Vocational colleges want to teach robot handling, sorting and stacking at a real industrial arm. Most have no room or budget for a factory cell. A small maker of teaching equipment will sell them a self-contained training cell, built to order: a six-axis arm over a work table, with a conveyor feeding it, storage places to fill, and its controls in a cabinet below.

Students stand at the open front and hand over work there. A person reaching in must be protected as ISO 10218-2 asks. They should see the controls working, but reach no mains parts without a tool. Learners make programming errors, so any joint that overruns at full speed must stop with only cheap parts spoiled. Tools get changed often; both suction and gripping are taught. The room is dry and heated.

The maker assembles and wires in-house, and buys from local machining, sheet-metal, foundry, moulding, printing, coating, profile and electronics suppliers.

| Item | Target |
|---|---|
| Volume | 60 a year |
| Price to the college | below €28,000 |
| Floor space, all projections | 1,500 × 1,150 mm |
| Height, arm parked | 1,750 mm at most |
| Work surface | 700 to 860 mm high |
| Mass | cell 260 kg, arm 30 kg at most |
| Payload | 3 kg with tools, centre up to 100 mm from the tool face |
| Reach to wrist centre | at least 600 mm |
| Joint speed | at least 220°/s |
| Workpieces (existing teaching set) | 48 × 48 × 25 mm; 8 queued, 10 stored |
| Tool face | ISO 9409-1-31.5-4-M5 |
| Supplies | 220 V, 2,000 W, from a 10 A socket; air at 0.5 MPa |
| Cabinet | IP20 |

**Design reasoning**

**1. Let the far storage place set the reach**

The arm stands at the rear centre. The conveyor runs across the front, and the tray stands at the right. The tray has 3 × 4 pockets, and its far corner pocket is √(437² + 487²) = 654 mm from the base axis. A 600 mm arm would fall 54 mm short with its tool upright. Links of 330 and 350 mm, with a 15 mm elbow offset, reach 330 + √(350² + 15²) = 680 mm.

**2. Keep weight off the shoulder**

With the arm level, the payload's centre is 680 + 76 + 100 = 856 mm from J2. It alone asks 3 × 9.81 × 0.856 = 25 N m. With the links, and 3 kg on top of the tools' own weight, I estimate 70 N m. The brief counts the tools' 0.64 kg in the 3 kg, so 0.64 × 9.81 × 0.8 = 5 N m comes off.

The 1.3 kg J3 motor could sit at the elbow, 330 mm out, where it asks 4.2 N m of J2. Inside the upper arm, 169.5 mm out, it asks 2.2 N m. A belt of 160.5 mm centres is the price.

| Axis | Need, N m | Drive rated / peak, N m | Motor and ratio |
|---|---|---|---|
| J1 | acceleration only | 67 / 157 | 400 W, 100:1 |
| J2 | about 65 held (estimate) | 67 / 157 | 400 W, 100:1 |
| J3 | about 27 held, 56 moving (estimates) | 28 / 57 | 200 W, 100:1 |
| J4 | 3 × 9.81 × 0.176 = 5.2, plus the wrist | 18 / 43 | 100 W, 80:1 |
| J5 | 5.2, plus the wrist | 5.4 / 16 | 50 W, 80:1 |
| J6 | 3.5 holds 3 kg 119 mm off axis | 3.5 / 8.3 | 50 W, 50:1 |

The J2 motor gives 1.27 × 100 = 127 N m before losses, so the reducer is the limit. Its brake holds the same. The fastest motor turns at 320 / 6 × 80 = 4,267 rpm, against 6,000 allowed.

**3. Drives on one side, leads on the other**

A one-sided arm has fewer parts, but the J2 motor fills its axis and leaves no way for leads. A forked upper arm has the reducer on one side. On the other, a 90 × 106 mm bearing carries a trunnion with an 83 mm bore for the leads. J3 and J5 repeat this. Every reducer has a crossed-roller output bearing.

Leads outside the arm would wind round it and could be snagged by students. J1 and J4 therefore have hollow reducers, driven by belts from motors alongside. Five leads and two air tubes fill about half of J1's 25 mm liner.

Robot cable may twist 360° a metre. J1 turns 165° each way, so the leads hang to a clip 350 mm below the table's face. That leaves 538 mm free up to the top of J1's liner: 165 / 0.538 = 307° a metre. In the neck, the J5 and J6 leads are coiled to take up J4's turns. Only the two air hoses run outside, from the forearm to the tools, in a loose coil that takes up J6's turns.

**4. An overrun folds a tube**

A rubber pad's force builds up from nothing, so for the same peak force it needs about twice the travel of a stop that yields at a steady force. On J1 to J3 a hardened 10 mm pin meets a short metal tube between steel anvils. The tube folds, and is then replaced. J1's tube has π × 9.2 × 0.8 = 23 mm² of section and folds at about 5 kN, which takes 72 J over 14.5 mm. The estimated need is 58 J. J2 has 60 J against 59, and J3 21 against 20. Such margins are too thin for estimates: the needs have to be worked out from weighed links with the motor still pushing, which on J1 can add 157 × 14.5 / 75 = 30 J, and the tubes resized to suit. J4 to J6 have limits in the controller only.

**5. A table that fits the mass limit**

The table is 1,230 × 980 × 19.05 mm of 6061 and weighs 62 kg before holes. The same plate in steel would weigh 180 kg and put the cell past 260 kg. Steel 8 mm thick still weighs 76 kg, and bends about four and a half times as far under the same load. Two cross rails carry the table under the arm. J2's peak torque pulls 157 / (2 × 0.15) = 523 N on each of two base screws.

**6. Open front, visible controls**

Polycarbonate panes close three sides to 1,559 mm above the floor. A fixed front screen would stop students handing over work, so a light curtain watches the front, though it can't yet keep hands from the moving arm (section 10). Its safety relay ramps the arm down, and cuts torque after 0.6 s.

The cabinet has tinted acrylic panels and clear doors without locks. Inlet, breaker and 24 V supply therefore sit in an earthed steel box with a screwed lid. Screwed sheet guards lie behind the controller's plugs and the motor plug on the arm's base, so that none can be pulled by hand. Rear vents are 6 mm wide.

**7. Feed, store and grip one block size**

The belt carries ten blocks at a 48.5 mm pitch. Its 24 V gear motor gives about 0.13 m/s. Pockets are 58 mm wide, which leaves 5 mm beside a block. The gripper opens to 52 mm and its tips are 2 mm thick, so each has 1 mm to spare. A suction cup sits on the same holder. It holds 17 N; a block weighs 0.8 N.

**8. Spend on drives, not on tooling**

The price and 60 cells a year rule out die-casting and injection tools.

- Frame and guard: stock 6063 profiles, sawn and drilled.
- Base, turret, upper arm, support plate, elbow and wrist housings: A356 sand castings, with draft and 2 mm of stock on machined faces.
- Decks, neck, trunnions, wrist body and wrist nose: 6061, turned or milled.
- Motor plates, brackets and lids: laser-cut sheet, bent where needed.
- Upper-arm covers: vacuum-formed ABS. The arm's smaller covers: printed ABS.
- Tray: routed acetal. Magazine: printed PETG.
- Bought: servos with brakes and safety-rated absolute encoders, reducers, bearings, belts, controller, pendant, curtain, gripper and switchgear.

**9. Assembly and service**

1. Build the legs and lower frame, then fit the floor with its controller, the top rails, mains box, panels, doors and table. Plug in the controller's leads and screw on their guard before the rear panel. Take the arm's cables up through their bush before the plugs at that end are wired on.
2. Set the J1 drive and belt on the bench, lower it into the base, then add turntable and turret.
3. Fit the J2 drive, upper arm and elbow. Let both trunnions line up the support plate before it is tightened, reamed and pinned.
4. Add the J4 drive and neck, push the coiled leads and tubes into the neck and tie the leads, then fit the bench-built wrist.
5. Thread the leads through the rest of the arm, and clamp them untwisted with each axis at mid-range. Close the covers, plug in the arm, screw on its plug guard and fit the tools.
6. Add conveyor, tray, guard and curtain. Zero the axes on their drilled marks.

The arm's belts tighten on slotted motor plates. The encoder cell comes out through a hatch. After a crash, renew the buffer and check pin, reducer and bearing.

**10. Check against the brief**

| Target | Verdict |
|---|---|
| 60 a year | The processes suit it: 6 × 60 = 360 sand castings a year, and the only dedicated tooling is patterns, core boxes, a forming tool and drill jigs. The maker's assembly hours still have to be timed |
| Price | Not costed; served by sand castings, stock profile and printed covers. Parts, labour and margin have to be summed from quotes before release |
| Floor space | Met with the doors shut: about 1,355 × 1,020 mm, of 1,500 × 1,150 mm, over feet, pendant, cord and air inlet, which leaves 130 mm of depth for the mains plug and air hose |
| Height | Met: 1,559 mm with the arm parked, of 1,750 mm |
| Work surface | Met: 779 mm, within 700 to 860 mm |
| Mass | To be tested: estimated 230 kg, arm 27 kg |
| Payload | To be tested: J2 held level is only about 2 N m under its rating, J3 and J5 are close to theirs. Any that falls short needs a larger reducer |
| Reach | Met: 680 mm, against 600 mm |
| Joint speed | To be tested under load; the gearing allows 250°/s or more |
| Workpieces | Met: 10 queued, 12 stored, against 8 and 10 |
| Tool face | Met: four M5 threads on a 31.5 mm circle, a 20 mm recess and a 5 mm pin hole, all in steel to stand frequent tool changes |
| Supplies | To be tested: motors and 24 V supply total 1,200 + 120 = 1,320 W before losses, but with the controller at its full 2 kVA the socket gives at least (2,000 + 120) / 220 = 9.6 A. The controller's draw has to be capped to keep the cell within 2,000 W and 10 A. Air is used at 0.5 MPa |
| IP20 | Met: the vents are 6 mm wide, and IP20 must keep out a 12.5 mm ball. The table's cable bushes for the arm and the conveyor have 54 and 22 mm bores that the cables don't fill, so a rubber floor closes each, with a hole 0.4 mm wider than every lead |
| Mains parts | Met: inlet, breaker and 24 V supply are behind a screwed lid. The controller's mains and motor plugs, and the motor plug on the arm's base, would come out by hand, so screwed guards hold them in |
| Overrun | Missed on J4 to J6; J1 to J3 to be tested by crushing tubes. J4 to J6 need pins and tubes too, sized for their energy; J6 then turns less than once, and the added weight takes from the small margins of J2, J3 and J5 |
| Person reaching in | Missed |

The last is the serious one. The curtain's field covers 320 mm, from 900 to 1,220 mm above the floor, so a hand can pass below or above it. At 1.6 m/s a hand travels 960 mm in 0.6 s, and the conveyor is under 200 mm behind the curtain. The floor space can't give that distance, and over 200 mm, where a hand is reckoned at 2 m/s, the arm would have only 0.2 / 2 = 0.1 s to stop. The front needs polycarbonate doors that stay locked until the arm and belt stand still. The brief asks for an open front, so the buyer has to agree to them. Their hinges, their locks and the signal that arm and belt stand still have to be worked out. Their panes add about 6 kg.

The cell also needs a roof, since an adult can reach over 1,559 mm. A pane laid on the guard would add about 7 kg, but the forearm strikes it when J3 lifts from the parked pose. No roof within the 1,750 mm allowed clears the whole arm, whose tools reach 1,064 + 680 + 214 = 1,958 mm when it stands upright. How high the roof must lie, and which safety-rated limits keep the arm off it, have to be worked out.

Other weak spots:

- The arm can reach past the guard, and only controller zones hold it back. The controller is therefore bought with safety-rated limits on position, and on speed beside the tray, and the motors with encoders to match; that costs more. How far inside the guard the limits must lie depends on the arm's stopping distance, which has to be measured at full speed and load.
- If J1's liner grips the leads, their twist rises to 357° a metre, just within the 360° allowed. A lower clip would leave more to spare.
- Heavy places in the castings may be porous, so the first ones should be cut open.
- A crash can load J2's second bearing to its static rating or just past it, so one with a higher rating has to be fitted.
- Neither tool can lift a full load. The cup holds 17 N, and the gripper's 40 N carries about 2 × 40 × 0.2 = 16 N by friction. Heavier work needs a larger cup or gripper, counted in the 3 kg.

**11. A hand can still meet the moving arm**

The model that follows has no front doors, no roof and no stops for J4 to J6, which section 10 asks for. No cell goes to a college until hands are kept from the arm, the arm is shown to stop inside its guard and every joint is shown to overrun cheaply.

design.py (build123d, millimetres) builds the pieces and their assembly, and ends with product, the parts list, where each made piece names the folder of its shop programs. Its other words: bodies: what moves as one, the first standing still; joins: how the copies of a body hold; joints: a tree, each at 0 in the pose drawn; stops: copies that meet at the end of a range; couples: gears, screws, belts and cables; cables: drawn only; order: each copy with the way it comes from, and how far; show: about six seconds of the product at work; yearly: how many are made in a year; spec: the ratings, loads, sizes and flows of such a product; drives: what moves each axis; tools: tool points with their payload; tolerances: datums, sizes and fits that matter, by piece. Part 1 of 6:

FILE: design.py
"""Six-axis arm training cell: profile cabinet, guard, conveyor, tray and a 3 kg arm with a suction cup and a gripper."""

import math
from collections import namedtuple
from functools import cache

from build123d import *


# ---------------------------------------------------------------- threads, holes and places
PITCH = {2.5: 0.45, 3: 0.5, 4: 0.7, 5: 0.8, 6: 1, 8: 1.25, 10: 1.5, 12: 1, 16: 2, 20: 1.5}  # M12 and M20 are fine threads
CORE = {2.5: 2.05, 3: 2.5, 4: 3.3, 5: 4.2, 6: 5, 8: 6.8, 10: 8.5, 12: 11, 16: 14, 20: 18.5}
CLEAR = {2.5: 2.9, 3: 3.4, 4: 4.5, 5: 5.5, 6: 6.6, 8: 9, 10: 11}
SPOT = {2.5: 5.2, 3: 6.5, 4: 8.2, 5: 9.5, 6: 11.5, 8: 14.5, 10: 18}  # counterbores
CAP_HEAD = {2.5: 4.5, 3: 5.5, 4: 7, 5: 8.5, 6: 10, 8: 13, 10: 16}
CAP_KEY = {2.5: 2, 3: 2.5, 4: 3, 5: 4, 6: 5, 8: 6, 10: 8}
BUTTON_HEAD = {3: 5.7, 4: 7.6, 5: 9.5, 6: 10.5, 8: 14}
SMALL_KEY = {3: 2, 4: 2.5, 5: 3, 6: 4, 8: 5}
WASHER = {3: (3.2, 7, 0.5), 5: (5.3, 10, 1), 6: (6.4, 12, 1.6), 8: (8.4, 16, 1.6)}  # ISO 7089: bore, outside, thickness
SUNK_HEAD = 2.24  # ISO 10642, times the thread
SLIP, TIGHT = 0.02, -0.02  # reamed pin holes over the pin
BUSH_GRIP = 0.4  # rubber bushes over their holes
BUSH_FLOOR, LEAD_PLAY = 3, 0.4  # the floor of a bush that its leads don't fill, and its holes over the leads
BEARING_SLIDE = 0.02  # comes off the journals of the second bearings, which slide in by hand
PILOT_PLAY = 0.1  # comes off each spigot
LEAD = 0.5  # lead-in chamfers
MARK = (3, 1.5)  # zero marks: diameter, depth
STOCK = 2  # on the machined faces of castings, whose inside corners the pattern maker rounds to R3
UP = (Align.CENTER, Align.CENTER, Align.MIN)
DOWN = (Align.CENTER, Align.CENTER, Align.MAX)
FLIP = Rot(180, 0, 0)
ALONG = Rot(0, 90, 0)  # lays a piece's z along x


def ring(pcd, count, start=0):
    return [(pcd / 2 * math.cos(a), pcd / 2 * math.sin(a)) for a in (math.radians(start + 360 * k / count) for k in range(count))]


def grid(xs, ys):
    return [(x, y) for x in xs for y in ys]


def pair(half, middle=0):
    return middle - half, middle + half


def on(points, z=0):
    """Places on a face that looks up. A hole or screw goes down a place's z."""
    return [Pos(x, y, z) for x, y in points]


def under(points, z=0):
    return [Pos(x, y, z) * FLIP for x, y in points]


def facing(way, *points):
    return [Location(Plane(point, z_dir=way)) for point in points]


def placed(frame, places, lift=0):
    return [frame * place * Pos(0, 0, lift) for place in places]


def block(xs, ys, zs, mode=Mode.ADD):
    with Locations((sum(xs) / 2, sum(ys) / 2, sum(zs) / 2)):
        Box(abs(xs[1] - xs[0]), abs(ys[1] - ys[0]), abs(zs[1] - zs[0]), mode=mode)


def disc(d, z0, z1, at=((0, 0),), mode=Mode.ADD):
    with Locations(*on(at, min(z0, z1))):
        Cylinder(d / 2, abs(z1 - z0), align=UP, mode=mode)


def boss(d, z0, z1, at=((0, 0),), draft=2, mode=Mode.ADD):
    """A cast boss that is d across at z1, and grows toward z0."""
    with Locations(*(on if z1 > z0 else under)(at, z0)):
        Cone(d / 2 + abs(z1 - z0) * math.tan(math.radians(draft)), d / 2, abs(z1 - z0), align=UP, mode=mode)


def outline(corners):
    """A face from corners (x, y); a third number is a chamfer there, or a radius if it is negative."""
    points, spans = [Vector(c[0], c[1]) for c in corners], []
    for k, (corner, here) in enumerate(zip(corners, points)):
        size = corner[2] if len(corner) > 2 else 0
        back, ahead = (points[k - 1] - here).normalized(), (points[(k + 1) % len(points)] - here).normalized()
        half = math.acos(max(-1, min(1, back.dot(ahead)))) / 2
        reach = size if size >= 0 else -size / math.tan(half)
        middle = here + (back + ahead).normalized() * (size - size / math.sin(half)) if size < 0 else None
        spans.append((here + back * reach, middle, here + ahead * reach))
    edges = []
    for (start, middle, end), following in zip(spans, spans[1:] + spans[:1]):
        if (end - start).length > 1e-6:
            edges.append(Edge.make_line(start, end) if middle is None else Edge.make_three_point_arc(start, middle, end))
        if (following[0] - end).length > 1e-6:
            edges.append(Edge.make_line(end, following[0]))
    face = Face(Wire(edges))
    return face if face.normal_at().Z > 0 else -face


def oblong(xs, ys, radius):
    return outline([(x, y, -radius) for x, y in ((xs[0], ys[0]), (xs[1], ys[0]), (xs[1], ys[1]), (xs[0], ys[1]))])


def club(first, first_r, second, second_r):
    """Two circles and the tangents between them."""
    a, b = Vector(*first), Vector(*second)
    way = (b - a).normalized()
    lean = (first_r - second_r) / (b - a).length
    left, right = (way * lean + Vector(-way.Y, way.X) * (s * math.sqrt(1 - lean**2)) for s in (1, -1))
    return Face(Wire([
        Edge.make_line(a + right * first_r, b + right * second_r),
        Edge.make_three_point_arc(b + right * second_r, b + way * second_r, b + left * second_r),
        Edge.make_line(b + left * second_r, a + left * first_r),
        Edge.make_three_point_arc(a + left * first_r, a - way * first_r, a + right * first_r)]))


def arc_slot(centre, radius, middle, half, width):
    """A slot along an arc; half is the angle from its middle to the centre of each end."""
    def point(r, angle):
        return Vector(*centre) + Vector(r, 0).rotate(Axis.Z, angle)

    inner, outer, first, last = radius - width / 2, radius + width / 2, middle - half, middle + half
    return Face(Wire([
        Edge.make_three_point_arc(point(outer, first), point(outer, middle), point(outer, last)),
        Edge.make_three_point_arc(point(outer, last), point(radius, last) + Vector(0, width / 2).rotate(Axis.Z, last), point(inner, last)),
        Edge.make_three_point_arc(point(inner, last), point(inner, middle), point(inner, first)),
        Edge.make_three_point_arc(point(inner, first), point(radius, first) - Vector(0, width / 2).rotate(Axis.Z, first), point(outer, first))]))


def raised(face, z0, z1, draft=0, mode=Mode.ADD):
    """Extrudes a face of the XY plane from z0 to z1; with a draft it narrows toward z1."""
    start = face.moved(Pos(0, 0, z0))
    return extrude(start if z1 > z0 else -start, abs(z1 - z0), taper=draft, mode=mode)


def turned(profile, mode=Mode.ADD):
    """Revolves a profile of (radius, z) about z."""
    return revolve(Plane.XZ * outline(profile), Axis.Z, mode=mode)


def hole(places, *wall):
    """Holes whose wall is given as (diameter, depth) from the mouth down."""
    tool = Solid.revolve(Plane.XZ * outline([(0, -wall[0][1]), *((d / 2, -z) for d, z in wall), (0, -wall[-1][1])]), 360, Axis.Z)
    with Locations(*places):
        add(tool, mode=Mode.SUBTRACT)


Bore = namedtuple("Bore", "kind place size depth above")
HOLE_TABLE = []  # every hole that was drawn, for those who program the machines


def listed(kind, places, size, depth, above=0):
    HOLE_TABLE.extend(Bore(kind, place, size, depth, above) for place in places)
    return places


def drill(places, d, depth, above=0):
    hole(listed("drill", places, d, depth, above), (d, -above), (d, depth))


def ream(places, d, depth):
    hole(listed("ream", places, d, depth), (d, 0), (d, depth))


def thread(places, m, depth):
    """A thread that runs through, or into a hole that is there."""
    hole(listed("thread", places, m, depth), (m, 0), (m, depth))


def tap(places, m, depth):
    """A blind thread, with its tap hole three pitches deeper."""
    hole(listed("tap", places, m, depth), (m, 0), (m, depth), (CORE[m], depth), (CORE[m], depth + 3 * PITCH[m]))


def counterbore(places, m, grip, sink):
    """The places are the seats of the heads."""
    hole(listed("counterbore", places, m, grip, sink), (SPOT[m], -sink), (SPOT[m], 0), (CLEAR[m], 0), (CLEAR[m], grip))


def countersink(places, m, depth, above=0):
    head = SUNK_HEAD * m
    hole(listed("countersink", places, m, depth, above), *([(head + 2 * above, -above)] if above else [(head, 0)]), (CLEAR[m], (head - CLEAR[m]) / 2), (CLEAR[m], depth))


def zero_mark(way, point):
    """A drilled spot, with the drill's point. Each axis has one on either side of its seam, and they line up at its zero."""
    d, depth = MARK
    hole(listed("drill", facing(way, point), d, depth, 1), (d, -1), (d, depth), (0.1, depth + 0.29 * d))


def seat(place, d, depth):
    """A bore with its lead-in, which starts at the place."""
    hole([place], (d + 2 * LEAD, 0), (d, LEAD), (d, depth))


def socket(across_flats, z0, z1):
    raised(outline(ring(across_flats / math.cos(math.pi / 6), 6)), z0, z1, mode=Mode.SUBTRACT)


def hexagon(across_flats, z0, z1):
    raised(outline(ring(across_flats / math.cos(math.pi / 6), 6)), z0, z1)


# ---------------------------------------------------------------- cabinet
WIDTH, DEPTH = 1260, 980
CELL = 40  # slot pitch of the 40 series profile
LEG = 2 * CELL
SLOT, LIP = 8.2, 4.3  # slot 8: opening and lip
SLOT_SHAPE = [(SLOT / 2, 0), (SLOT / 2, LIP), (10, LIP), (10, 8), (4.3, 13.5)]  # across, depth
CELL_VOID = [(13.5, 4.3), (7.5, 10), (7.5, 17.5)]  # between two cells: along, across
CORNER_VOID, LEG_VOID = (12.5, 17.5), 12
FRAME_LOW, FRAME_TOP = 90, 760
LEG_LENGTH = FRAME_TOP - FRAME_LOW
LEG_X, LEG_Y = WIDTH / 2 - CELL, DEPTH / 2 - CELL
RAIL_X, RAIL_Y = WIDTH / 2 - CELL / 2, DEPTH / 2 - CELL / 2
LONG_RAIL, SIDE_RAIL, CROSS_RAIL = WIDTH - 2 * LEG, DEPTH - 2 * LEG, DEPTH - 2 * CELL
END_CAP = 2
FRONT_RAIL, LEFT_RAIL = LONG_RAIL + LEG - END_CAP, SIDE_RAIL + CELL  # both run over the front left leg
RAIL_THREAD, LEG_THREAD, KEY_HOLE, TIE_SINK = 20, 13, 7, 14
FOOT_PLATE_T = 15.88
FOOT_D, FOOT_RIM, FOOT_CONE, FOOT_STEM = 116, 13, 22, 115
CORES = grid(pair(CELL / 2), pair(CELL / 2))
PANEL_T, PANEL_GAP = 5, 1
OPENING = (FRAME_LOW + LEG, FRAME_TOP - LEG)
PANEL_HIGH = OPENING[1] - OPENING[0] - 2 * PANEL_GAP
PANEL_SCREW_IN, PANEL_SCREW_Z = 14, 190
PANEL_HOLE = 6.6  # wide for M5, since acrylic grows more than the frame
BLOCK_DROP = CELL / 2 - PANEL_T  # a panel block's face over its slot
FLOOR_T = 12
FLOOR_Z = FRAME_LOW + CELL / 2 + BLOCK_DROP
FLOOR_SCREWS = [(x, s * (CROSS_RAIL / 2 - PANEL_SCREW_IN), 90 * s) for s in (-1, 1) for x in (-350, 0, 350)] + [(s * (WIDTH / 2 - CELL - PANEL_SCREW_IN), 0, 90 - 90 * s) for s in (-1, 1)]
CONTROLLER, CONTROLLER_AT = (290, 190, 195), (165, -163)
CONTROLLER_SCREWS = grid(pair(120), pair(70))
STOP_AT, STOP_HOLE, STOP_DEEP = (350, 195), 22.3, 47  # stop button in the left panel
BUTTONS = {"Start": ((350, 135), "green"), "Reset": ((350, 85), "blue")}  # below it
PENDANT, PENDANT_Y, PENDANT_LOW, PENDANT_STOP, PENDANT_CORD_X = (240, 160, 40), 250, -190, (92, -58), -100  # on the left top rail
CRADLE, CRADLE_T, CRADLE_HORN = 160, 2, (0, -228)
PENDANT_GLAND_AT, GLAND_HOLE, GLAND_THREAD, GLAND_HIGH = (-60, 40), 16.3, 12, 22  # M16 x 1.5
MAINS_BOX, MAINS_DEEP, MAINS_WALL, MAINS_LID, MAINS_RAIL_Y = 200, 120, 1.25, 2, 18  # hangs under the cross rails
MAINS_SCREW_Z, MAINS_STUD_Y, LID_SCREWS, TERMINAL_Z = (55, 95), (-20, 40), grid(pair(92), pair(92)), 32
FAN, FAN_T, FAN_AT = 92, 25, (-200, 150)  # in the rear panel
FAN_SCREWS, FAN_GUARD_T = grid(pair(41.25), pair(41.25)), 1.6
VENTS = [(y, 2 * math.sqrt(42**2 - y**2)) for y in range(-33, 34, 11)]  # height and length
INLET_AT, INLET_HOLE, INLET_SCREWS, INLET_WINDOW = (-55, -62), (27.5, 47.5), grid(pair(20), [0]), 58  # IEC 60320 C14 with fuse and main switch, in the mains box
INLET_FLANGE, INLET_DEEP, INLET_PINS, INLET_SWITCH_Y = 3, 32, [(-7, -15.5), (7, -15.5), (0, -11.5)], 14
AIR_INLET_AT, REAR_EDGE_SCREWS = (150, -195), grid(pair(150), pair((OPENING[1] - OPENING[0]) / 2 - PANEL_SCREW_IN))
DOOR_GAP, DOOR_SEAM = 4, 3
DOOR_WIDE, DOOR_HIGH = LONG_RAIL / 2 - DOOR_GAP - DOOR_SEAM / 2, OPENING[1] - OPENING[0] - 2 * DOOR_GAP
HINGE_IN, HINGE_BACK, HINGE_LEAF = 25, 12, 3  # pivot from the leg and from the door's face
TWIN_NUT = 15  # half the pitch of the screws of hinges and catch
PULL, PULL_X, PULL_RIM = (42, 106), 56, 4
CATCH_HIGH, STRIKE = 14, (30, 12, 1.5)
BACK_PLATE, BACK_PLATE_T, BACK_PLATE_AT = (360, 230), 1.9, (-300, 605)
BACK_PLATE_SCREWS, DIN_Y, DIN_SCREWS = grid(pair(150), [95]), -15, pair(160)
EARTH_STUDS = grid((150, 110, 70), [60])  # for the mains box, the frame and the table
FRAME_EARTH_X, TABLE_EARTH_AT = -85, (-230, 385)
SWITCHGEAR = {"Circuit breaker": (22, 36, 82, 70), "Power supply": (64, 40, 100, 110), "Safety relay": (-72, 23, 100, 110),
              "Logic controller": (0, 110, 90, 75), "Valve block": (94, 66, 90, 70), "Filter regulator": (152, 40, 120, 60)}  # place, width, height, depth
MAINS_GEAR = ("Circuit breaker", "Power supply")  # in the mains box; the others are on the back plate
TABLE_T, TABLE_LEFT = 19.05, -600
TABLE = FRAME_TOP + TABLE_T

# ---------------------------------------------------------------- guard
GUARD, GUARD_HIGH, GUARD_WIDE = 30, 780, 1220
GUARD_X = (WIDTH / 2 - GUARD_WIDE + GUARD / 2, WIDTH / 2 - GUARD / 2)
GUARD_Y = DEPTH / 2 - GUARD / 2
GUARD_MID = sum(GUARD_X) / 2
GROOVE, GROOVE_DEEP, GUARD_WALL, GUARD_SPINE = 5.4, 8, 2.5, 7.5
POST = GUARD_HIGH - 2 * GUARD
SIDE_BAR, REAR_BAR = DEPTH - 2 * END_CAP, GUARD_WIDE - 2 * GUARD
SIDE_POSTS = pair(GUARD_Y)
REAR_POSTS = (*pair(REAR_BAR / 2 - GUARD / 2), *pair(GUARD / 2))
SIDE_ANCHORS, REAR_ANCHORS, ANCHOR_SINK = (-440, -415, 0, 430), (*pair(500), *pair(80)), 20  # their seats lie in solid metal, below the core
SMALL_WASHER = (6.4, 11, 1.6)  # ISO 7092 M6
CORNER_SCREW_Z, POST_PIN = (60, POST / 2, POST - 60), [(0, -9.5)]
PANE_T, PANE_IN = 5, 7.6
PANE_HIGH = POST + GROOVE_DEEP + PANE_IN
SIDE_PANE, REAR_PANE = DEPTH - 2 * GUARD + 2 * PANE_IN, REAR_BAR / 2 - 2 * GUARD + 2 * PANE_IN
CURTAIN, CURTAIN_LONG, CURTAIN_MID = 25, 385, 1060
CURTAIN_SCREWS, CURTAIN_SCREW_Y, CURTAIN_GRIP = pair(175), -8, 8

# ---------------------------------------------------------------- conveyor and tray, from the table's face
CONVEYOR_AT, CONVEYOR_LONG, CONVEYOR_WIDE = (-102, -243), 665, 130
CHEEK_T, CHEEK_Z, GUIDE_T = 20, (47, 106), 3.04
CHEEK_IN = CONVEYOR_WIDE / 2 - CHEEK_T
CHEEK_R = 5
END_COVER_T, END_COVER_SCREW_Z = 1.52, 96  # closes the nip at the idler
ROLLER_D, ROLLER_X, ROLLER_Z, ROLLER_LONG = 40, 306, 74.5, 88
ROLLER_BEARING, BEARING_RELIEF = (12, 28, 8), 24  # 6001
ROLLER_STUB, AXLE_LONG, AXLE_SLOT, TENSION_Y = 82, 113, (-3, 8, 12), 51
BELT_T, BELT_WIDE = 1.5, 2 * CHEEK_IN - 0.4  # the side plates guide it
BELT_TOP = ROLLER_Z + ROLLER_D / 2 + BELT_T
BED_T, BED_LONG, BED_GROOVE, BED_IN, BED_Z = 2.28, 556, 2.5, 3, 92.2
GUIDE_SCREWS = grid(range(-300, 301, 150), pair(CHEEK_IN + CHEEK_T / 2))
STAND_X, STAND_WIDE, STAND_T, STAND_BEND, STAND_FOOT = 249, 35, 3.04, 4, 35
STAND_SCREW_Y, STAND_ANCHOR_Y = 49.5, 86
MOUNT, MOUNT_LONG, MOUNT_BORE, MOUNT_WALL = 53, 42, 42, 8
MOUNT_SCREWS = [(-19, -19), (19, 19)]
GEAR_MOTOR_D, GEAR_MOTOR_LONG, GEAR_MOTOR_PILOT, GEAR_MOTOR_SCREWS = 42, 131, 25, ring(32, 4)
GEAR_MOTOR_ENCODER, GEAR_MOTOR_THREAD = 14, 8
COUPLING_D, COUPLING_Y, COUPLING_SCREWS = 22, (70, 98), (76, 91)
WORK, WORK_T, WORK_PITCH, WORK_ROOM = 48, 25, 48.5, 50
WORK_LAST = 274.5
BELT_ROW = ["Blue", "Blue", "Red", "Red", "Red", "Blue", "Green", "Blue", "Green", "Green"]
MAGAZINE, MAGAZINE_HIGH, MAGAZINE_X, MAGAZINE_GATE = (82, 74), 205, -278.5, 14
MAGAZINE_SCREWS = grid(pair(33), pair(31.5))
SENSOR_X, SENSOR_Z, SENSOR_PITCH = (MAGAZINE_X, WORK_LAST - WORK_PITCH, WORK_LAST), 101, 0.5  # M5 x 0.5
TRAY, TRAY_T, TRAY_AT = (230, 290), 55, (377, -172)
POCKET, POCKET_PITCH, POCKET_R = 58, 68, 6.5
POCKETS = grid([POCKET_PITCH * k for k in (-1, 0, 1)], [POCKET_PITCH * k for k in (-1.5, -0.5, 0.5, 1.5)])
TRAY_ROW = ["Blue", "Green", "Red"]
LAYER_T, LAYER_DEEP, LAYER_RIM = 25, 265, 28
TRAY_PINS, TRAY_PIN, TRAY_PIN_IN = [(-102, -68), (102, 68)], (8, 80), 15

# ---------------------------------------------------------------- the arm's skeleton
ARM_AT = (8, 213)
CROSS_X = pair(CELL, ARM_AT[0])  # two rails carry the table under the arm
TABLE_SCREWS = {"rear": grid((-400, 200, 450), [RAIL_Y]), "right": grid([RAIL_X], pair(330)), "cross": grid(CROSS_X, (-150, *pair(75, ARM_AT[1])))}
J2_HEIGHT, UPPER, OFFSET, FORE, WRIST_LONG = 285, 330, 15, 350, 76
POSE = {"J1": -90, "J2": 29.5, "J3": 12.5, "J4": 0, "J5": 48, "J6": 90}
RANGES = {"J1": (-165, 165), "J2": (-110, 110), "J3": (-130, 50), "J4": (-160, 160), "J5": (-120, 120), "J6": (-360, 360)}
J2_OVERRUN = 7  # how far past its range the upper arm is free to crush its buffer

# Bought drives. Motors hang from their flange, shaft up; reducers hang from their output face.
Servo = namedtuple("Servo", "frame length square pilot pcd m shaft shaft_long")
SERVO_400 = Servo(60, 116, 92, 50, 70, 5, 14, 30)
SERVO_200 = Servo(60, 101, 77, 50, 70, 5, 14, 30)
SERVO_100 = Servo(40, 88, 68, 30, 46, 4, 8, 25)
SERVO_50 = Servo(40, 76, 56, 30, 46, 4, 8, 25)
SERVO_ROUND = Servo(40, 72, 0, 22, 30, 3, 8, 18)
SHAFT_END = {14: (5, 20), 8: (3, 8)}  # by shaft: the thread in its end, and the length of the screw that holds a wave generator
Outlet = namedtuple("Outlet", "point way along angled")  # a motor's socket: where it is, the way it looks, its long side, and its kind of plug
OUTLETS = {"J1": Outlet((-32, 0, -25), (-1, 0, 0), (0, 1, 0), False), "J2": Outlet((0, -28, -104), (0, -1, 0), (1, 0, 0), True),
           "J3": Outlet((0, 0, -103), (0, 0, -1), (1, 0, 0), False), "J4": Outlet((19, 0, -78), (1, 0, 0), (0, 1, 0), True),
           "J5": Outlet((-19, 0, -63), (-1, 0, 0), (0, 1, 0), False), "J6": Outlet((19.5, 0, -34), (1, 0, 0), (0, 0, 1), False)}
PLUG_NOSE, PLUG_BODY, PLUG_BOOT, PLUG_OUT, PLUG_ELBOW = (17.5, 7, 5), (19.5, 9), 9.5, 12, (10.5, 6)  # 2 x 6 poles, 3 apart
LEAD_D = {"J1": 8, "J2": 8, "J3": 8, "J4": 7, "J5": 7, "J6": 7, "vacuum": 4, "air": 4}  # hybrid servo leads and air tubes
ON_J2_MOTOR = {"vacuum": -16.5, "J4": -11, "J5": -4, "J3": 3.5, "J6": 11, "air": 16.5}  # where they lie side by side on its top
TIE, TIE_Z = (4.8, 1.2), (-42, -64)  # the cable ties that hold them there
COUPLER, COUPLER_Y, COUPLER_FOOT, COUPLER_SCREWS = (20, 44, 36), 262, 3, [(-15, -16), (15, 16)]
IN_COUPLER = {"J4": (-3, 15), "J5": (-3, 23), "J6": (-3, 31), "vacuum": (4, 19), "air": (4, 27)}  # across, height
Gear = namedtuple("Gear", "flange flange_z body body_z out hub cup holes m out_holes out_m thread pin")
GEAR_1 = Gear(115, (-21, -12), 90, (-48.5, -3), 76, 12, 62, ring(102, 12, 15), 4, ring(57, 12), 4, 8, 4)
GEAR_2 = Gear(107, (-46, -36), 86, (-49, -3), 66, 16, 62, ring(96, 8, 22.5), 5, ring(48, 8), 6, 13, 5)
GEAR_3 = Gear(84, (-22, -14), 66, (-28, -3), 50, 11, 48, ring(75, 8, 22.5), 4, ring(34, 8), 4, 8, 4)
GEAR_4 = Gear(84, (-20, -13), 64, (-48.5, -3), 54, 11, 43, ring(74, 12), 3, ring(40, 12), 3, 7.5, 3)
GEAR_5 = Gear(70, (-15.5, -10.5), 55, (-16.5, -2.5), 38, 7.5, 36, ring(63, 8, 22.5), 3, ring(22, 6), 3, 6.2, 3)
GEAR_6 = Gear(42, (-22, -4.2), 42, (-22, -1.5), 24, 8.5, 23, ring(35, 4, 45), 2.5, ring(13.5, 4, 45), 3, 7.2, 2)
OUT_PIN_HIGH, OUT_PIN_PLAY = 3.5, 0.1  # the pin on each output, which clocks its link
INPUT_BEARING, INPUT_BOSS = (8, 16, 5), (22, 4.5)  # two carry the input shaft of a flat unit, in its output hub and in a boss behind it
Hollow = namedtuple("Hollow", "bore tube end end_z holes")  # input shafts of the two hollow reducers
HOLLOW_1 = Hollow(29, 35, 42, -54.5, ring(35.5, 6))
HOLLOW_4 = Hollow(19, 24, 32, -55.5, ring(25.5, 6))
Belt = namedtuple("Belt", "teeth centres wide")  # HTD 3M, 1 to 1: teeth of each pulley
BELT_1, BELT_3, BELT_4, BELT_5 = Belt(56, 58.5, 9), Belt(30, 160.5, 9), Belt(40, 43.5, 9), Belt(24, 97.5, 6)
TOOTH_PITCH, TOOTH_LAND, TOOTH_DEEP, TOOTH_ROOT, TOOTH_MOUTH, TOOTH_FLARE = 3, 0.38, 1.28, 0.9, 2.1, 15
PULLEY_HUB, PULLEY_RIM, FLAT = 6, 1, 1
HOLLOW_PULLEY_SEAT, HOLLOW_PULLEY_WEB = 5, 3.5
Plate = namedtuple("Plate", "corners slots m")  # slotted motor plates, x toward the reducer
PLATE_1 = Plate([(-31, 31), (20, 53), (41.5, 53), (41.5, 34), (36, 20)], [*grid([4.5], pair(38)), *grid([32.5], pair(45))], 4)
PLATE_3 = Plate([(-31, 31), (-3, 52), (41.5, 52)], grid((4.5, 32.5), pair(45)), 4)
PLATE_4 = Plate([(-21.5, 21.5), (-9, 32.5), (23.5, 32.5)], grid((-3.5, 15), pair(27)), 3)
PLATE_5 = Plate([(-21.5, 21.5), (-9, 32.5), (29.5, 32.5)], grid((-3.5, 22.5), pair(27)), 3)
PLATE_T, PLATE_PLAY = 4.76, 2
Support = namedtuple("Support", "bore outer wide shoulder pilot reach flange flange_t inside holes m balls wave")  # second bearings, their trunnions, and their wave washers as fitted
SUPPORT_2 = Support(90, 106, 8, 101, 95, 14, 113, 5, 83, ring(104, 6), 4, 45, 2.5)
SUPPORT_3 = Support(40, 52, 7, 48, 44, 13.5, 64, 5, 33, ring(54, 4, 45), 4, 28, 2)
SUPPORT_5 = Support(30, 42, 7, 38, 34, 9, 56, 4, 24, ring(46, 4, 45), 3, 22, 1.5)
WAVE_SET = 2  # how far a wave washer is pressed together
J2_BEARING_WALL, J3_BEARING_WALL = 14, 12
# A hardened pin runs in a groove. Past the range it meets a buffer: a tube that folds between two steel anvils, and is renewed after a crash.
Stop = namedtuple("Stop", "radius embed tube wall long")
STOPS = {"J1": Stop(75, 12, 10, 0.8, 21), "J2": Stop(62, 30, 8, 1, 14), "J3": Stop(38, 16, 8, 1, 14)}
STOP_PIN, STOP_PROUD, STOP_WIDE, STOP_GROOVE = 10, 10, 11, 10
STOP_GAP = 0.7  # from the pin to the anvil at the end of the range
ANVIL_WIDE, ANVIL_T, ANVIL_R, ANVIL_RIM, ANVIL_RECESS = 16, 4, 1.9, 1.5, 1  # round-edged flat bar
ANVIL_PLAY, WINDOW_R = 0.3, 2.2  # of the window that holds a buffer and its anvils

# Base, about J1 from the table's face; the connector box points to -x.
FOOT, FOOT_T, FOOT_R, FOOT_SEAT = 180, 14, 16, 12
FOOT_BOLTS, FOOT_PINS, PIN_SLOT_DEEP = grid(pair(75), pair(75)), [(-55, 80), (80, -55)], 11
COLUMN_D, COLUMN_TOP, COLUMN_BORE, COLUMN_MOUTH, COLUMN_RIM = 170, 156, 160, 144, 16
BOX_END, BOX_HALF, BOX_TOP, BOX_WALL, BOX_R = -153, 62, 146, 6, 8
BOX_MOUTH, BOX_FLANGE, BOX_MID = (92, 106), 10, 76
HATCH_AT, HATCH_D, HATCH_HOLE, HATCH_T, HATCH_SCREWS = (-117, 66), 58, 38, 3.04, ring(48, 4, 45)
REAR_PLATE, REAR_PLATE_T, REAR_SCREWS = (118, 132), 6.35, grid(pair(52), pair(58))
MOTOR_SOCKET_AT, ENCODER_SOCKET_AT, AIR_PORTS, ARM_EARTH_AT = (-22, 26), (28, 10), [(18, 42), (36, 42)], (-8, -3)
MOTOR_SHELL, SHELL_FLANGE, SHELL_SCREWS, SOCKET_DEEP = 36, (44, 3), grid(pair(17.5), pair(17.5)), 12
MOTOR_PLUG_END, ENCODER_PLUG_END = (0, -42, 36), (0, -26, 22)  # where their cables leave
BOARD, BOARD_T, BOARD_AT, BOARD_HOLES, BOARD_STAND = (86, 38), 1.6, (0, -32), grid(pair(39), pair(15)), 10
BOARD_PLUG, CELL_PLUG, AXIS_PLUGS = (-25, -13), (27, 0), [(7 * k - 28, 9) for k in range(6)]  # to the controller, the cell and the six encoders
CELL_D, CELL_LONG, CLIP_WALL = 14.5, 33.5, 1.2  # ER14335
DECK_TOP, DECK_SPIGOT, DECK_SCREWS, DECK_GRIP = 168, 3, ring(156, 6, 30), 6.5
DECK_SEAT, DECK_PIN = DECK_TOP - 3, ring(156, 1, 60)
J1_OUT = DECK_SEAT - GEAR_1.flange_z[0]
J1_STAND = 30
J1_MARK_ANGLE, J1_MARK_Z = -80, (162, 180)
TURNTABLE_Z, TURNTABLE_HUB, TURNTABLE_WEB = (169, 186), 88, 10
HUB_STEP, EAR_PIN = (104, 3.5), 64
LINER_1, LINER_4 = (27, 1, 76), (18, 1, 75)  # tubes that keep the leads off the spinning shafts: diameter, wall, length
GROMMET_AT, GROMMET_HOLE = (-195, 8), 60
DROP, DROP_BEND, DROP_BACK, DROP_HOLE = 350, 40, 56, 36  # the leads hang down J1's axis to a clip this far below the table's face, turn, and come back up
BRACKET_WIDE, BRACKET_T, BRACKET_BEND, BRACKET_EDGE = 60, 3.04, 4, 12  # carries that clip
LEAD_CLIP, LEAD_CLIP_BAND, LEAD_CLIP_TAB, LEAD_CLIP_SCREW = (22, 26), 12, 1.6, 21  # DIN 3016-1, size 20, with its liner squeezed

# From the turret on, links are drawn from the side: x forward, y up, z along their axis, the drives on +z.
TURRET_R, TURRET_HALF, TURRET_EDGE, TURRET_WALL = 61, 49, 8, 6
TURRET_FOOT = TURNTABLE_Z[1] - J2_HEIGHT
NOSE_X, NOSE_Y, NOSE_R = 78, -56, 17
TURRET_SOLE, EAR_X, EAR_Z, EAR_T = 12, 29, 71, 8
EAR_SCREWS = grid(pair(20), pair(61))
J2_SEAT, J2_SEAT_WALL, J2_FLANGE_T, J2_SPIGOT = 22, 12, 10, (84, 3)
J2_OUT = J2_SEAT + J2_FLANGE_T - GEAR_2.flange_z[0]
SHOULDER_R, ELBOW_R = 72, 50
TRAY_IN, TRAY_FLOOR, TRAY_TOP, TRAY_RIM = 51, 57, 76, 5
RELIEF_Y, RELIEF_INSET = TRAY_IN - 0.5, 0.3  # the flats on the turntable's rim: where they begin, and what the plates' draft spares
COVER_TOP, COVER_DRAFT, COVER_EDGE, COVER_T, COVER_SEAM = 103, 24, 9, 2.6, 0.4
POSTS, POST_D = [*grid(pair(42), [62]), *grid(pair(28), [262])], 11
CUP_D, CUP_ROOM, CUP_TOP = 104, 91, 88  # over the J2 reducer
WEB, WEB_R, WEB_WALL, WEB_END = 88, 16, 6, 12
WEB_Y = UPPER - BELT_3.centres
WEB_SCREWS, WEB_PINS, WEB_HOLE, WEB_SEAT = grid(pair(26), pair(26, WEB_Y)), [(-27, WEB_Y + 5), (27, WEB_Y - 8)], 25, 62
J3_OUT, J3_MOTOR, J3_BELT, SUPPORT_SEAT, BORE_SKIN = 48, 68, 89, 63, 9
HOUSING_X, HOUSING_Y, HOUSING_HALF, HOUSING_EDGE, HOUSING_WALL = (-48, 70), (-57, 58), 47.5, 15, 5.5
HOUSING_SLOPE = [(-12, 58), (-48, 29)]
TOP_SPOT_AT, TOP_SPOT_D = (38, 56.3, 0), 50
BARREL_D, BARREL_HALF, J3_WALL, J3_SPOT = 92, 49.5, 10, 44
HOUSING_FRONT_MOUTH, HOUSING_REAR_MOUTH, HOUSING_FLANGE = 34.5, (30, 18), 12
J4_DECK_T, J4_DECK_GRIP, J4_PIN_DEEP, J4_STAND = 12, 6.5, 7, 32
J4_DECK_SCREWS, J4_DECK_PINS = grid(pair(40.5), (24, -50)), [(-41, -8), (41, -20)]  # about J4
J4_SEAT = HOUSING_X[1] + J4_DECK_T
J4_OUT = J4_SEAT - GEAR_4.flange_z[0]
ELBOW_COVER_DEEP, ELBOW_COVER_SCREWS, PRINT_WALL = 17, grid(pair(37), (9, -36)), 2.5
NECK_ROOT, NECK_WAIST, NECK_END, NECK_BORE, NECK_WEB = (42, 107), (39, 135), (46, 185), 70, 10
NECK_SPIGOT, NECK_SCREW_X = (80, 20), 196
NECK_PLAY, NECK_SKIRT, NECK_PIN_ANGLE = 0.02, 80.6, 225
NECK_COIL_R, NECK_COIL_PITCH, NECK_COIL_EIGHTHS = (27.5, 22), 16, 19  # of the wrist's two leads, and of the air tubes inside them
NECK_TIE, NECK_TIE_HOLE, NECK_TIE_X, NECK_TIE_ANGLE = (3.6, 1), 5, 198, 250  # the ties at that coil's end
J5_MOTOR_X = FORE - BELT_5.centres
FORK_ROWS = [(182, 46, 46, 2), (206, 45.6, 45.2, 2.15), (232, 44.5, 44, 3), (262, 43.5, 43.5, 4), (300, 42.5, 43.5, 4.5)]  # x, half height, half width, fullness
FORK_GAP, FORK_ROOT, FORK_FACE, FORK_FLOOR, FORK_R, FORK_RIM = 31.5, 293, 46, 39, (41, 40), 4.4
FORK_ROOM, FORK_WINDOW = ((228, 286), 36, (-33, 27)), (25, 22)
J5_OUT, J5_MOTOR, J5_BELT = 28.5, 35, 56
FORK_COVER_TOP, FORK_COVER_SCREWS = 64, grid([301], pair(28))
PORT_Y, PORT_PAD, PORTS = 41, ((213, 253), (-4, 26)), grid((223, 243), (18, 4))  # air ports on the forearm: x, z
# The wrist and the tools are drawn along z, from the wrist's centre.
WRIST_HALF, WRIST_REAR, WRIST_CORNER, WRIST_BORE, WRIST_SPOT = 30, -42, (39, 4), 41.5, (29, 23.5)
NOSE_Z, NOSE_TIP, NOSE_PILOT, NOSE_SCREWS, NOSE_GRIP = (34, 64), 48, (46, 3), ring(53, 4, 45), 5
WRIST_CAP_T, WRIST_CAP_SCREWS = 4, grid(pair(22), pair(22))
J6_OUT = NOSE_Z[1]
FLANGE_D, FLANGE_RECESS, FLANGE_HOLES, FLANGE_PIN = 40, (20, 8), ring(31.5, 4, 45), [(0, 15.75)]  # ISO 9409-1-31.5-4-M5
HOLDER, HOLDER_NECK, HOLDER_LONG, HOLDER_GRIP = 45, 16, 72, 18.5
STEM_D, STEM_LONG, CUP_LONG, CUP_LIP = 14, 45, 20, 25
STEM_THREAD, STEM_FLATS, SEAL = 16, (12, 8), (10.2, 14, 1)  # DIN 7603 ring: bore, outside, thickness
HOLDER_AIR, GRIPPER_SCREWS, GRIPPER_Z = 54, (28, 42), 48
GRIPPER_D, GRIPPER_LONG, JAW, JAW_OUT, JAW_STROKE = 54, 42, (14, 12, 6), 22, 4
FINGER_LONG, FINGER_T, FINGER_WIDE, FINGER_OPEN, FINGER_SCREWS = 34, 5, 14, 26, grid((11.5, 18.5), [0])
FINGER_TIP, FINGER_LEAD = (16, 2), (2.5, 1)  # length and thickness of the tip, which goes between a block and its pocket, and of its lead-in
STEM_Z = HOLDER_LONG + SEAL[2]
TOOL_LONG = WRIST_LONG + STEM_Z + STEM_LONG + CUP_LONG


# ================================================================ cabinet
def slotted_section(cells_x, cells_y):
    """The outer corners, the voids and the core holes of a 40 series profile."""
    corners, voids = [], []
    for turn, (cells, depth) in enumerate([(cells_x, cells_y), (cells_y, cells_x)] * 2):
        half, edge = cells * CELL / 2, -depth * CELL / 2
        side = [(-half, edge, -2)]
        for middle in (-half + CELL * (k + 0.5) for k in range(cells)):
            side += [(middle - u, edge + v) for u, v in SLOT_SHAPE] + [(middle + u, edge + v) for u, v in SLOT_SHAPE[::-1]]
        corners += [quarter_turned(corner, turn) for corner in side]
        near, far = CORNER_VOID
        voids.append([quarter_turned((-half + CELL / 2 - u, edge + CELL / 2 - v), turn) for u, v in ((far, far), (near, far), (near, near), (far, near))])
    arm = [(-u, -v) for u, v in CELL_VOID] + [(u, -v) for u, v in CELL_VOID[::-1]]
    if cells_x == 1:
        voids.append([quarter_turned(corner, turn) for turn in (1, 3) for corner in arm])
    else:
        arm = [(-CELL_VOID[0][0], -CELL / 2 + CELL_VOID[0][1]), *((u, v - CELL / 2) for u, v in arm), (CELL_VOID[0][0], -CELL / 2 + CELL_VOID[0][1]), (LEG_VOID, -LEG_VOID)]
        voids.append([quarter_turned(corner, turn) for turn in range(4) for corner in arm])
    return corners, voids, grid(pair(CELL / 2) if cells_x > 1 else [0], pair(CELL / 2)), CORE[8]


def quarter_turned(corner, turns):
    x, y = corner[:2]
    for _ in range(turns):
        x, y = -y, x
    return (x, y, *corner[2:])


def extruded(section, z0, z1):
    corners, voids, cores, core_d = section
    with BuildSketch(Plane.XY.offset(z0)) as sketch:
        add(outline(corners))
        add([outline(void) for void in voids], mode=Mode.SUBTRACT)
        with Locations(*cores):
            Circle(core_d / 2, mode=Mode.SUBTRACT)
    extrude(sketch.sketch, z1 - z0)


RAIL_CORES = grid([0], pair(CELL / 2))
TIE_CORES = [(CELL / 2, -CELL / 2), (-CELL / 2, CELL / 2)]


def make_leg(short=False):
    """Its outer corner points to -x, -y. The cross holes let a key reach the rails' screws."""
    length = LEG_LENGTH - LEG * short
    heights = [*pair(CELL / 2, CELL), *([] if short else pair(CELL / 2, length - CELL))]
    with BuildPart() as leg:
        extruded(slotted_section(2, 2), 0, length)
        thread(under(CORES), 8, LEG_THREAD)
        if short:
            thread(on(TIE_CORES, length), 8, RAIL_THREAD)
        drill(facing((-1, 0, 0), *((-CELL, -CELL / 2, z) for z in heights)), KEY_HOLE, LEG)
        drill(facing((0, -1, 0), *((-CELL / 2, -CELL, z) for z in heights)), KEY_HOLE, LEG)
    return leg.part


def make_short_leg():
    return make_leg(short=True)


def rail(length, tie=None, keys=()):
    """Along z, y up. With a tie its end at z = 0 lies on the short leg, and is screwed down there. keys: where cross rails meet it."""
    with BuildPart() as bar:
        extruded(slotted_section(1, 2), 0, length)
        thread(on(RAIL_CORES, length), 8, RAIL_THREAD)
        if keys:
            drill(facing((1, 0, 0), *((CELL / 2, y, z) for _, y in RAIL_CORES for z in keys)), KEY_HOLE, CELL)
        if tie:
            counterbore(facing((0, 1, 0), (0, CELL - TIE_SINK, tie)), 8, LEG - TIE_SINK, TIE_SINK)
        else:
            thread(under(RAIL_CORES), 8, RAIL_THREAD)
    return bar.part


def make_long_rail():
    return rail(LONG_RAIL)


def make_side_rail():
    return rail(SIDE_RAIL)


def make_cross_rail():
    return rail(CROSS_RAIL)


def make_rear_top_rail():
    return rail(LONG_RAIL, keys=[x + LONG_RAIL / 2 for x in CROSS_X])


def make_front_top_rail():
    return rail(FRONT_RAIL, tie=1.5 * CELL - END_CAP, keys=[x + WIDTH / 2 - END_CAP for x in CROSS_X])


def make_left_top_rail():
    return rail(LEFT_RAIL, tie=CELL / 2)


def end_cap(size, plugs):
    with BuildPart() as cap:
        raised(oblong(pair(size[0] / 2), pair(size[1] / 2), 2), 0, END_CAP)
        for plug in plugs:
            raised(Face(outline(plug).outer_wire().offset_2d(0.02, Kind.INTERSECTION)), 0, -5)
    return cap.part


def make_foot_plate():
    with BuildPart() as plate:
        raised(oblong(pair(CELL), pair(CELL), 3), 0, FOOT_PLATE_T)
        countersink(on(CORES, FOOT_PLATE_T), 8, FOOT_PLATE_T)
        thread(on([(0, 0)], FOOT_PLATE_T), 16, FOOT_PLATE_T)
    return plate.part


def make_foot():
    with BuildPart() as foot:
        turned([(0, 0), (FOOT_D / 2, 0, 1), (FOOT_D / 2, FOOT_RIM, -2), (12, FOOT_CONE), (8, FOOT_CONE), (8, FOOT_STEM, 1), (0, FOOT_STEM)])
        hexagon(17, FOOT_CONE, FOOT_CONE + 10)
    return foot.part


def nut(m, across_flats, high):
    with BuildPart() as body:
        hexagon(across_flats, 0, high)
        Hole(m / 2)
    return body.part


def slot_nut(m, holes):
    """Its shoulders bear under the lips on z = 0; the slot runs along x."""
    long = max(holes) + 9
    with BuildPart() as body:
        extrude(Plane.YZ * outline([(-6.75, 0), (-6.75, -6.4, 2.4), (6.75, -6.4, 2.4), (6.75, 0), (3.9, 0), (3.9, 1.2), (-3.9, 1.2), (-3.9, 0)]), long, both=True)
        thread(on(grid(holes, [0]), 1.2), m, 7.6)
    return body.part


def make_panel_block():
    """Carries a panel on z = 0; its foot spreads in the slot on +x."""
    with BuildPart() as body:
        block((-8, PANEL_SCREW_IN), pair(10), (-BLOCK_DROP - 8, 0))
        block((PANEL_SCREW_IN, PANEL_SCREW_IN + 10), pair(9), pair(SLOT / 2, -BLOCK_DROP))
        thread(on([(0, 0)]), 5, 14)
    return body.part


def panel_screws(wide):
    return grid(pair(wide / 2 - PANEL_SCREW_IN), pair(PANEL_SCREW_Z))


def panel(wide):
    """Its outer face looks up."""
    raised(oblong(pair(wide / 2 - PANEL_GAP), pair(PANEL_HIGH / 2), 2), 0, PANEL_T)
    drill(on(panel_screws(wide), PANEL_T), PANEL_HOLE, PANEL_T)


def make_right_panel():
    with BuildPart() as sheet:
        panel(SIDE_RAIL)
    return sheet.part


def make_left_panel():
    with BuildPart() as sheet:
        panel(SIDE_RAIL)
        disc(STOP_HOLE, 0, PANEL_T, [STOP_AT, *(at for at, _ in BUTTONS.values())], Mode.SUBTRACT)
        disc(GLAND_HOLE, 0, PANEL_T, [PENDANT_GLAND_AT], Mode.SUBTRACT)
    return sheet.part


def make_rear_panel():
    with BuildPart() as sheet:
        panel(LONG_RAIL)
        with BuildSketch():
            for y, long in VENTS:
                with Locations((FAN_AT[0], FAN_AT[1] + y)):
                    SlotOverall(long, 6)
            with Locations((-ARM_AT[0] - INLET_AT[0], (OPENING[1] - OPENING[0] - MAINS_BOX) / 2 + INLET_AT[1])):
                RectangleRounded(INLET_WINDOW, INLET_WINDOW, 6)
        extrude(amount=PANEL_T, mode=Mode.SUBTRACT)
        drill(placed(Pos(*FAN_AT), on(FAN_SCREWS, PANEL_T)), CLEAR[4], PANEL_T)
        drill(on(REAR_EDGE_SCREWS, PANEL_T), PANEL_HOLE, PANEL_T)
        drill(on([AIR_INLET_AT], PANEL_T), 12.5, PANEL_T)
    return sheet.part

def make_floor():
    x, y = WIDTH / 2 - CELL - PANEL_GAP, DEPTH / 2 - CELL - PANEL_GAP
    notch = [(x, y - CELL, -2), (x - CELL, y - CELL, -1), (x - CELL, y, -2)]
    with BuildPart() as sheet:
        raised(outline([(sx * u, sy * v, r) for sx, sy in ((1, 1), (-1, 1), (-1, -1), (1, -1)) for u, v, r in notch[::sx * sy]]), 0, FLOOR_T)
        drill(on([place[:2] for place in FLOOR_SCREWS], FLOOR_T), PANEL_HOLE, FLOOR_T)
        drill(placed(Pos(*CONTROLLER_AT), on(CONTROLLER_SCREWS, FLOOR_T)), CLEAR[6], FLOOR_T)
    return sheet.part


PULL_AT = DOOR_WIDE / 2 + DOOR_SEAM / 2 - PULL_X


def make_door():
    """The pull is toward +x, the outer face looks up."""
    with BuildPart() as sheet:
        raised(oblong(pair(DOOR_WIDE / 2), pair(DOOR_HIGH / 2), 2), 0, PANEL_T)
        raised(oblong(pair(PULL[0] / 2 - PULL_RIM, PULL_AT), pair(PULL[1] / 2 - PULL_RIM), 3), 0, PANEL_T, mode=Mode.SUBTRACT)
    return sheet.part


def make_door_pull():
    with BuildPart() as pull:
        raised(oblong(pair(PULL[0] / 2), pair(PULL[1] / 2), 5), 0, 1.5)
        raised(oblong(pair(PULL[0] / 2 - PULL_RIM - 0.1), pair(PULL[1] / 2 - PULL_RIM - 0.1), 3), 0, -14)
        raised(oblong(pair(PULL[0] / 2 - PULL_RIM - 2), pair(PULL[1] / 2 - PULL_RIM - 2), 2), 1.5, -12, mode=Mode.SUBTRACT)
    return pull.part


HINGE_SCREWS = grid(pair(TWIN_NUT), [CELL / 2 - HINGE_BACK])


def make_hinge_leaf():
    """Lies on the rail with its pin up; the door is toward -y."""
    with BuildPart() as leaf:
        raised(oblong(pair(23), (-6, 16), 3), 0, HINGE_LEAF)
        disc(6, HINGE_LEAF, 17)
        countersink(on(HINGE_SCREWS, HINGE_LEAF), 5, HINGE_LEAF)
    return leaf.part


def make_hinge_knuckle():
    inner = PANEL_T - HINGE_BACK
    with BuildPart() as knuckle:
        block(pair(18), (inner, inner + 3), (DOOR_GAP, 44))
        disc(13, HINGE_LEAF, 24)
        disc(6.1, HINGE_LEAF, 18, mode=Mode.SUBTRACT)
    return knuckle.part


def make_door_catch():
    """Hangs under the rail, drawn upside down about its slot."""
    with BuildPart() as catch:
        block(pair(40), (PANEL_T + STRIKE[2] - CELL / 2, 10), (0, CATCH_HIGH))
        countersink(on(grid(pair(TWIN_NUT), [0]), CATCH_HIGH), 5, CATCH_HIGH)
    return catch.part


def make_strike_plate():
    with BuildPart() as plate:
        Box(*STRIKE, align=UP)
    return plate.part


CONTROLLER_PLUGS = [(x, 150) for x in (-110, -70, -30, 10, 50, 90)]  # on its back: motors, encoders, safety, signals, mains, pendant
PLUG_GUARD_T, PLUG_GUARD_BEND, PLUG_NOTCH = 3.04, 4, 17
CONTROLLER_GUARD_SCREWS, MOTOR_GUARD_SCREWS = grid(pair(100), [33]), grid(pair(12), [33.5])  # above the plugs' axes
CONTROLLER_GUARD_THREADS = facing((0, 1, 0), *((x, CONTROLLER[1] / 2, CONTROLLER_PLUGS[0][1] + y) for x, y in CONTROLLER_GUARD_SCREWS))


def make_controller():
    with BuildPart() as case:
        Box(*CONTROLLER, align=UP)
        fillet(case.edges().filter_by(Axis.Y), 3)
        thread(under(CONTROLLER_SCREWS), 6, 12)
        thread(CONTROLLER_GUARD_THREADS, 4, 8)
        with Locations(*facing((0, 1, 0), *((x, CONTROLLER[1] / 2, z) for x, z in CONTROLLER_PLUGS))):
            Cylinder(12, 25, align=UP)
        for z in range(30, 110, 12):
            block(pair(110), (CONTROLLER[1] / 2 - 2, CONTROLLER[1] / 2), (z, z + 5), Mode.SUBTRACT)
    return case.part


def plug_guard(half, rise, reach, top, screws, notches=()):
    """Screwed down on z = 0 with y up, it lies behind plugs that end at reach, so that they can't be pulled. Their leads leave by the notches."""
    low, back, outer = -6, reach + 0.3, PLUG_GUARD_BEND + PLUG_GUARD_T
    side = [(top, 0), (rise, 0, -outer), (rise, back, -PLUG_GUARD_BEND), (low, back), (low, back + PLUG_GUARD_T), (rise + PLUG_GUARD_T, back + PLUG_GUARD_T, -outer),
            (rise + PLUG_GUARD_T, PLUG_GUARD_T, -PLUG_GUARD_BEND), (top, PLUG_GUARD_T)]
    with BuildPart() as guard:
        extrude(Plane.YZ * outline(side), half, both=True)
        for x in notches:
            block(pair(PLUG_NOTCH / 2, x), (low - 1, PLUG_NOTCH / 2), (back - 1, back + PLUG_GUARD_T + 1), Mode.SUBTRACT)
        drill(on(screws, PLUG_GUARD_T), CLEAR[4], PLUG_GUARD_T)
    return guard.part


def make_controller_plug_guard():
    return plug_guard(130, 16, 25, 41, CONTROLLER_GUARD_SCREWS, [-x for x, _ in CONTROLLER_PLUGS])


def make_motor_plug_guard():
    return plug_guard(18, 22.5, 50, 39, MOTOR_GUARD_SCREWS)


def make_stop_button():
    with BuildPart() as button:
        turned([(0, -20), (9, -20), (9, -13), (11, -13), (11, 0), (14.75, 0), (14.75, 11, 1), (10, 11), (10, 20), (20, 20), (20, 38, -9), (0, 39)])
    return button.part


def make_push_button():
    with BuildPart() as button:
        turned([(0, -20), (9, -20), (9, -13), (11, -13), (11, 0), (14.75, 0), (14.75, 11, 1), (11.5, 11), (11.5, 10), (0, 10)])
    return button.part


def make_pendant():
    """As it hangs in its cradle: the screen, keys and key switch in front, the enabling switch on its edge."""
    wide, high, deep = PENDANT
    middle, front = PENDANT_LOW + high / 2, CRADLE_T + deep
    with BuildPart() as case:
        raised(oblong(pair(wide / 2), pair(high / 2, middle), 20), CRADLE_T, front)
        fillet(case.faces().sort_by(Axis.Z)[-1].edges(), 4)
        block((-100, 60), pair(48, middle + 10), (front - 1, front), Mode.SUBTRACT)
        disc(10, front, front + 1, grid(pair(8, PENDANT_STOP[0]), [middle + 14 * k for k in range(-4, 2)]))
        disc(16, front, front + 1.5, [(-90, PENDANT_LOW + 22)])
        block((-wide / 2 - 4, 0), pair(30, middle), pair(8, CRADLE_T + deep / 2))
    return case.part


def make_pendant_stop():
    with BuildPart() as button:
        turned([(0, 0), (9, 0), (9, 9), (16, 9), (16, 21, -6), (0, 22)])
    return button.part


def make_pendant_cradle():
    """Hangs by its two screws; the cord is wound over its horn."""
    front = CRADLE_T + PENDANT[2] + 2
    with BuildPart() as cradle:
        raised(oblong(pair(CRADLE / 2), (CRADLE_HORN[1] - 25, 15), 6), 0, CRADLE_T)
        block(pair(CRADLE / 2 - 10), (PENDANT_LOW - CRADLE_T, PENDANT_LOW), (0, front + CRADLE_T))
        block(pair(CRADLE / 2 - 10), (PENDANT_LOW, PENDANT_LOW + 18), (front, front + CRADLE_T))
        disc(40, 0, front - 4, [CRADLE_HORN])
        disc(62, front - 4, front - 2, [CRADLE_HORN])
        disc(36, 0, front, [CRADLE_HORN], Mode.SUBTRACT)
        drill(on(grid(pair(TWIN_NUT), [0]), CRADLE_T), CLEAR[5], CRADLE_T)
    return cradle.part


def make_cable_gland():
    with BuildPart() as gland:
        turned([(0, -GLAND_THREAD), (8, -GLAND_THREAD, LEAD), (8, 7), (9.5, 7), (9.5, GLAND_HIGH, -4), (0, GLAND_HIGH)])
        hexagon(20, 0, 5)
        Hole(4.1)
    return gland.part


def make_button_contacts():
    """Clips onto the button from behind."""
    with BuildPart() as contacts:
        block(pair(12), pair(19), (-13, -22))
        block(pair(10), pair(19), (-22, -STOP_DEEP))
        disc(17.96, -13, -20, mode=Mode.SUBTRACT)
    return contacts.part


def make_fan():
    with BuildPart() as fan:
        raised(oblong(pair(FAN / 2), pair(FAN / 2), 5), 0, -FAN_T)
        disc(FAN - 5, 0, -FAN_T, mode=Mode.SUBTRACT)
        disc(38, -2, -FAN_T)
        with Locations((0, 0, -FAN_T)), PolarLocations(0, 2, 0, 180):
            Box(FAN - 2, 4, 3, align=UP)
        with Locations((0, 0, -11)), PolarLocations(28, 7):
            Box(26, 20, 1.2, rotation=(35, 0, 0))
        drill(on(FAN_SCREWS), 4.3, FAN_T)
    return fan.part


def make_fan_guard():
    with BuildPart() as guard:
        with BuildSketch():
            for r in range(43, 6, -6):
                Circle(r + FAN_GUARD_T / 2)
                Circle(r - FAN_GUARD_T / 2, mode=Mode.SUBTRACT)
            with PolarLocations(0, 2, 45, 180):
                Rectangle(2 * math.hypot(*FAN_SCREWS[0]), FAN_GUARD_T)
            with Locations(*FAN_SCREWS):
                Circle(4.3)
                Circle(CLEAR[4] / 2, mode=Mode.SUBTRACT)
        extrude(amount=FAN_GUARD_T)
    return guard.part


def make_mains_inlet():
    """Its flange lies on the mains box's back: pins below, fuse drawer in the middle, rocker on top."""
    with BuildPart() as inlet:
        raised(oblong(pair(15.5), pair(INLET_HOLE[1] / 2 + 2), 2), 0, INLET_FLANGE)
        raised(oblong(pair(25), pair(5), 5), 0, INLET_FLANGE)
        raised(oblong(pair(INLET_HOLE[0] / 2 - 0.2), pair(INLET_HOLE[1] / 2 - 0.2), 2.3), 0, 8 - INLET_DEEP)
        raised(outline([(-12.3, -21.8), (12.3, -21.8), (12.3, -5.2, 5), (-12.3, -5.2, 5)]), INLET_FLANGE, -13.5, mode=Mode.SUBTRACT)
        block(pair(12), pair(4, 0.3), (INLET_FLANGE - 1, INLET_FLANGE), Mode.SUBTRACT)
        block(pair(9), pair(6, INLET_SWITCH_Y), (0, 6.5))
        for x, y in INLET_PINS:
            block(pair(1, x), pair(2, y), (-INLET_DEEP, 1.5))
        for x in pair(3):
            block(pair(0.4, x), pair(2.4, INLET_SWITCH_Y), (-INLET_DEEP, 0))
        countersink(on(INLET_SCREWS, INLET_FLANGE), 3, INLET_FLANGE)
    return inlet.part


def make_back_plate():
    with BuildPart() as plate:
        raised(oblong(pair(BACK_PLATE[0] / 2), pair(BACK_PLATE[1] / 2), 6), 0, BACK_PLATE_T)
        drill(on(BACK_PLATE_SCREWS, BACK_PLATE_T), CLEAR[8], BACK_PLATE_T)
        drill(on(grid(DIN_SCREWS, [DIN_Y]), BACK_PLATE_T), CLEAR[4], BACK_PLATE_T)
        drill(on(EARTH_STUDS, BACK_PLATE_T), CLEAR[5], BACK_PLATE_T)
    return plate.part


def top_hat():  # IEC 60715, 35 x 7.5
    half = [(13.5, 0), (13.5, 6.5), (17.5, 6.5), (17.5, 7.5), (12.5, 7.5), (12.5, 1)]
    return Plane.YZ * outline(half + [(-y, z) for y, z in half[::-1]])


def make_mounting_rail():
    with BuildPart() as bar:
        extrude(top_hat(), BACK_PLATE[0] / 2 - 5, both=True)
        drill(on(grid(DIN_SCREWS, [0]), 1), CLEAR[4], 1)
    return bar.part


MAINS_INSIDE, MAINS_RIM = MAINS_BOX / 2 - MAINS_WALL, MAINS_DEEP - MAINS_LID
MAINS_SCREWS = [Location(Plane((x, MAINS_INSIDE, z), x_dir=(0, 0, 1), z_dir=(0, -1, 0))) for x, z in grid(pair(CELL), MAINS_SCREW_Z)]
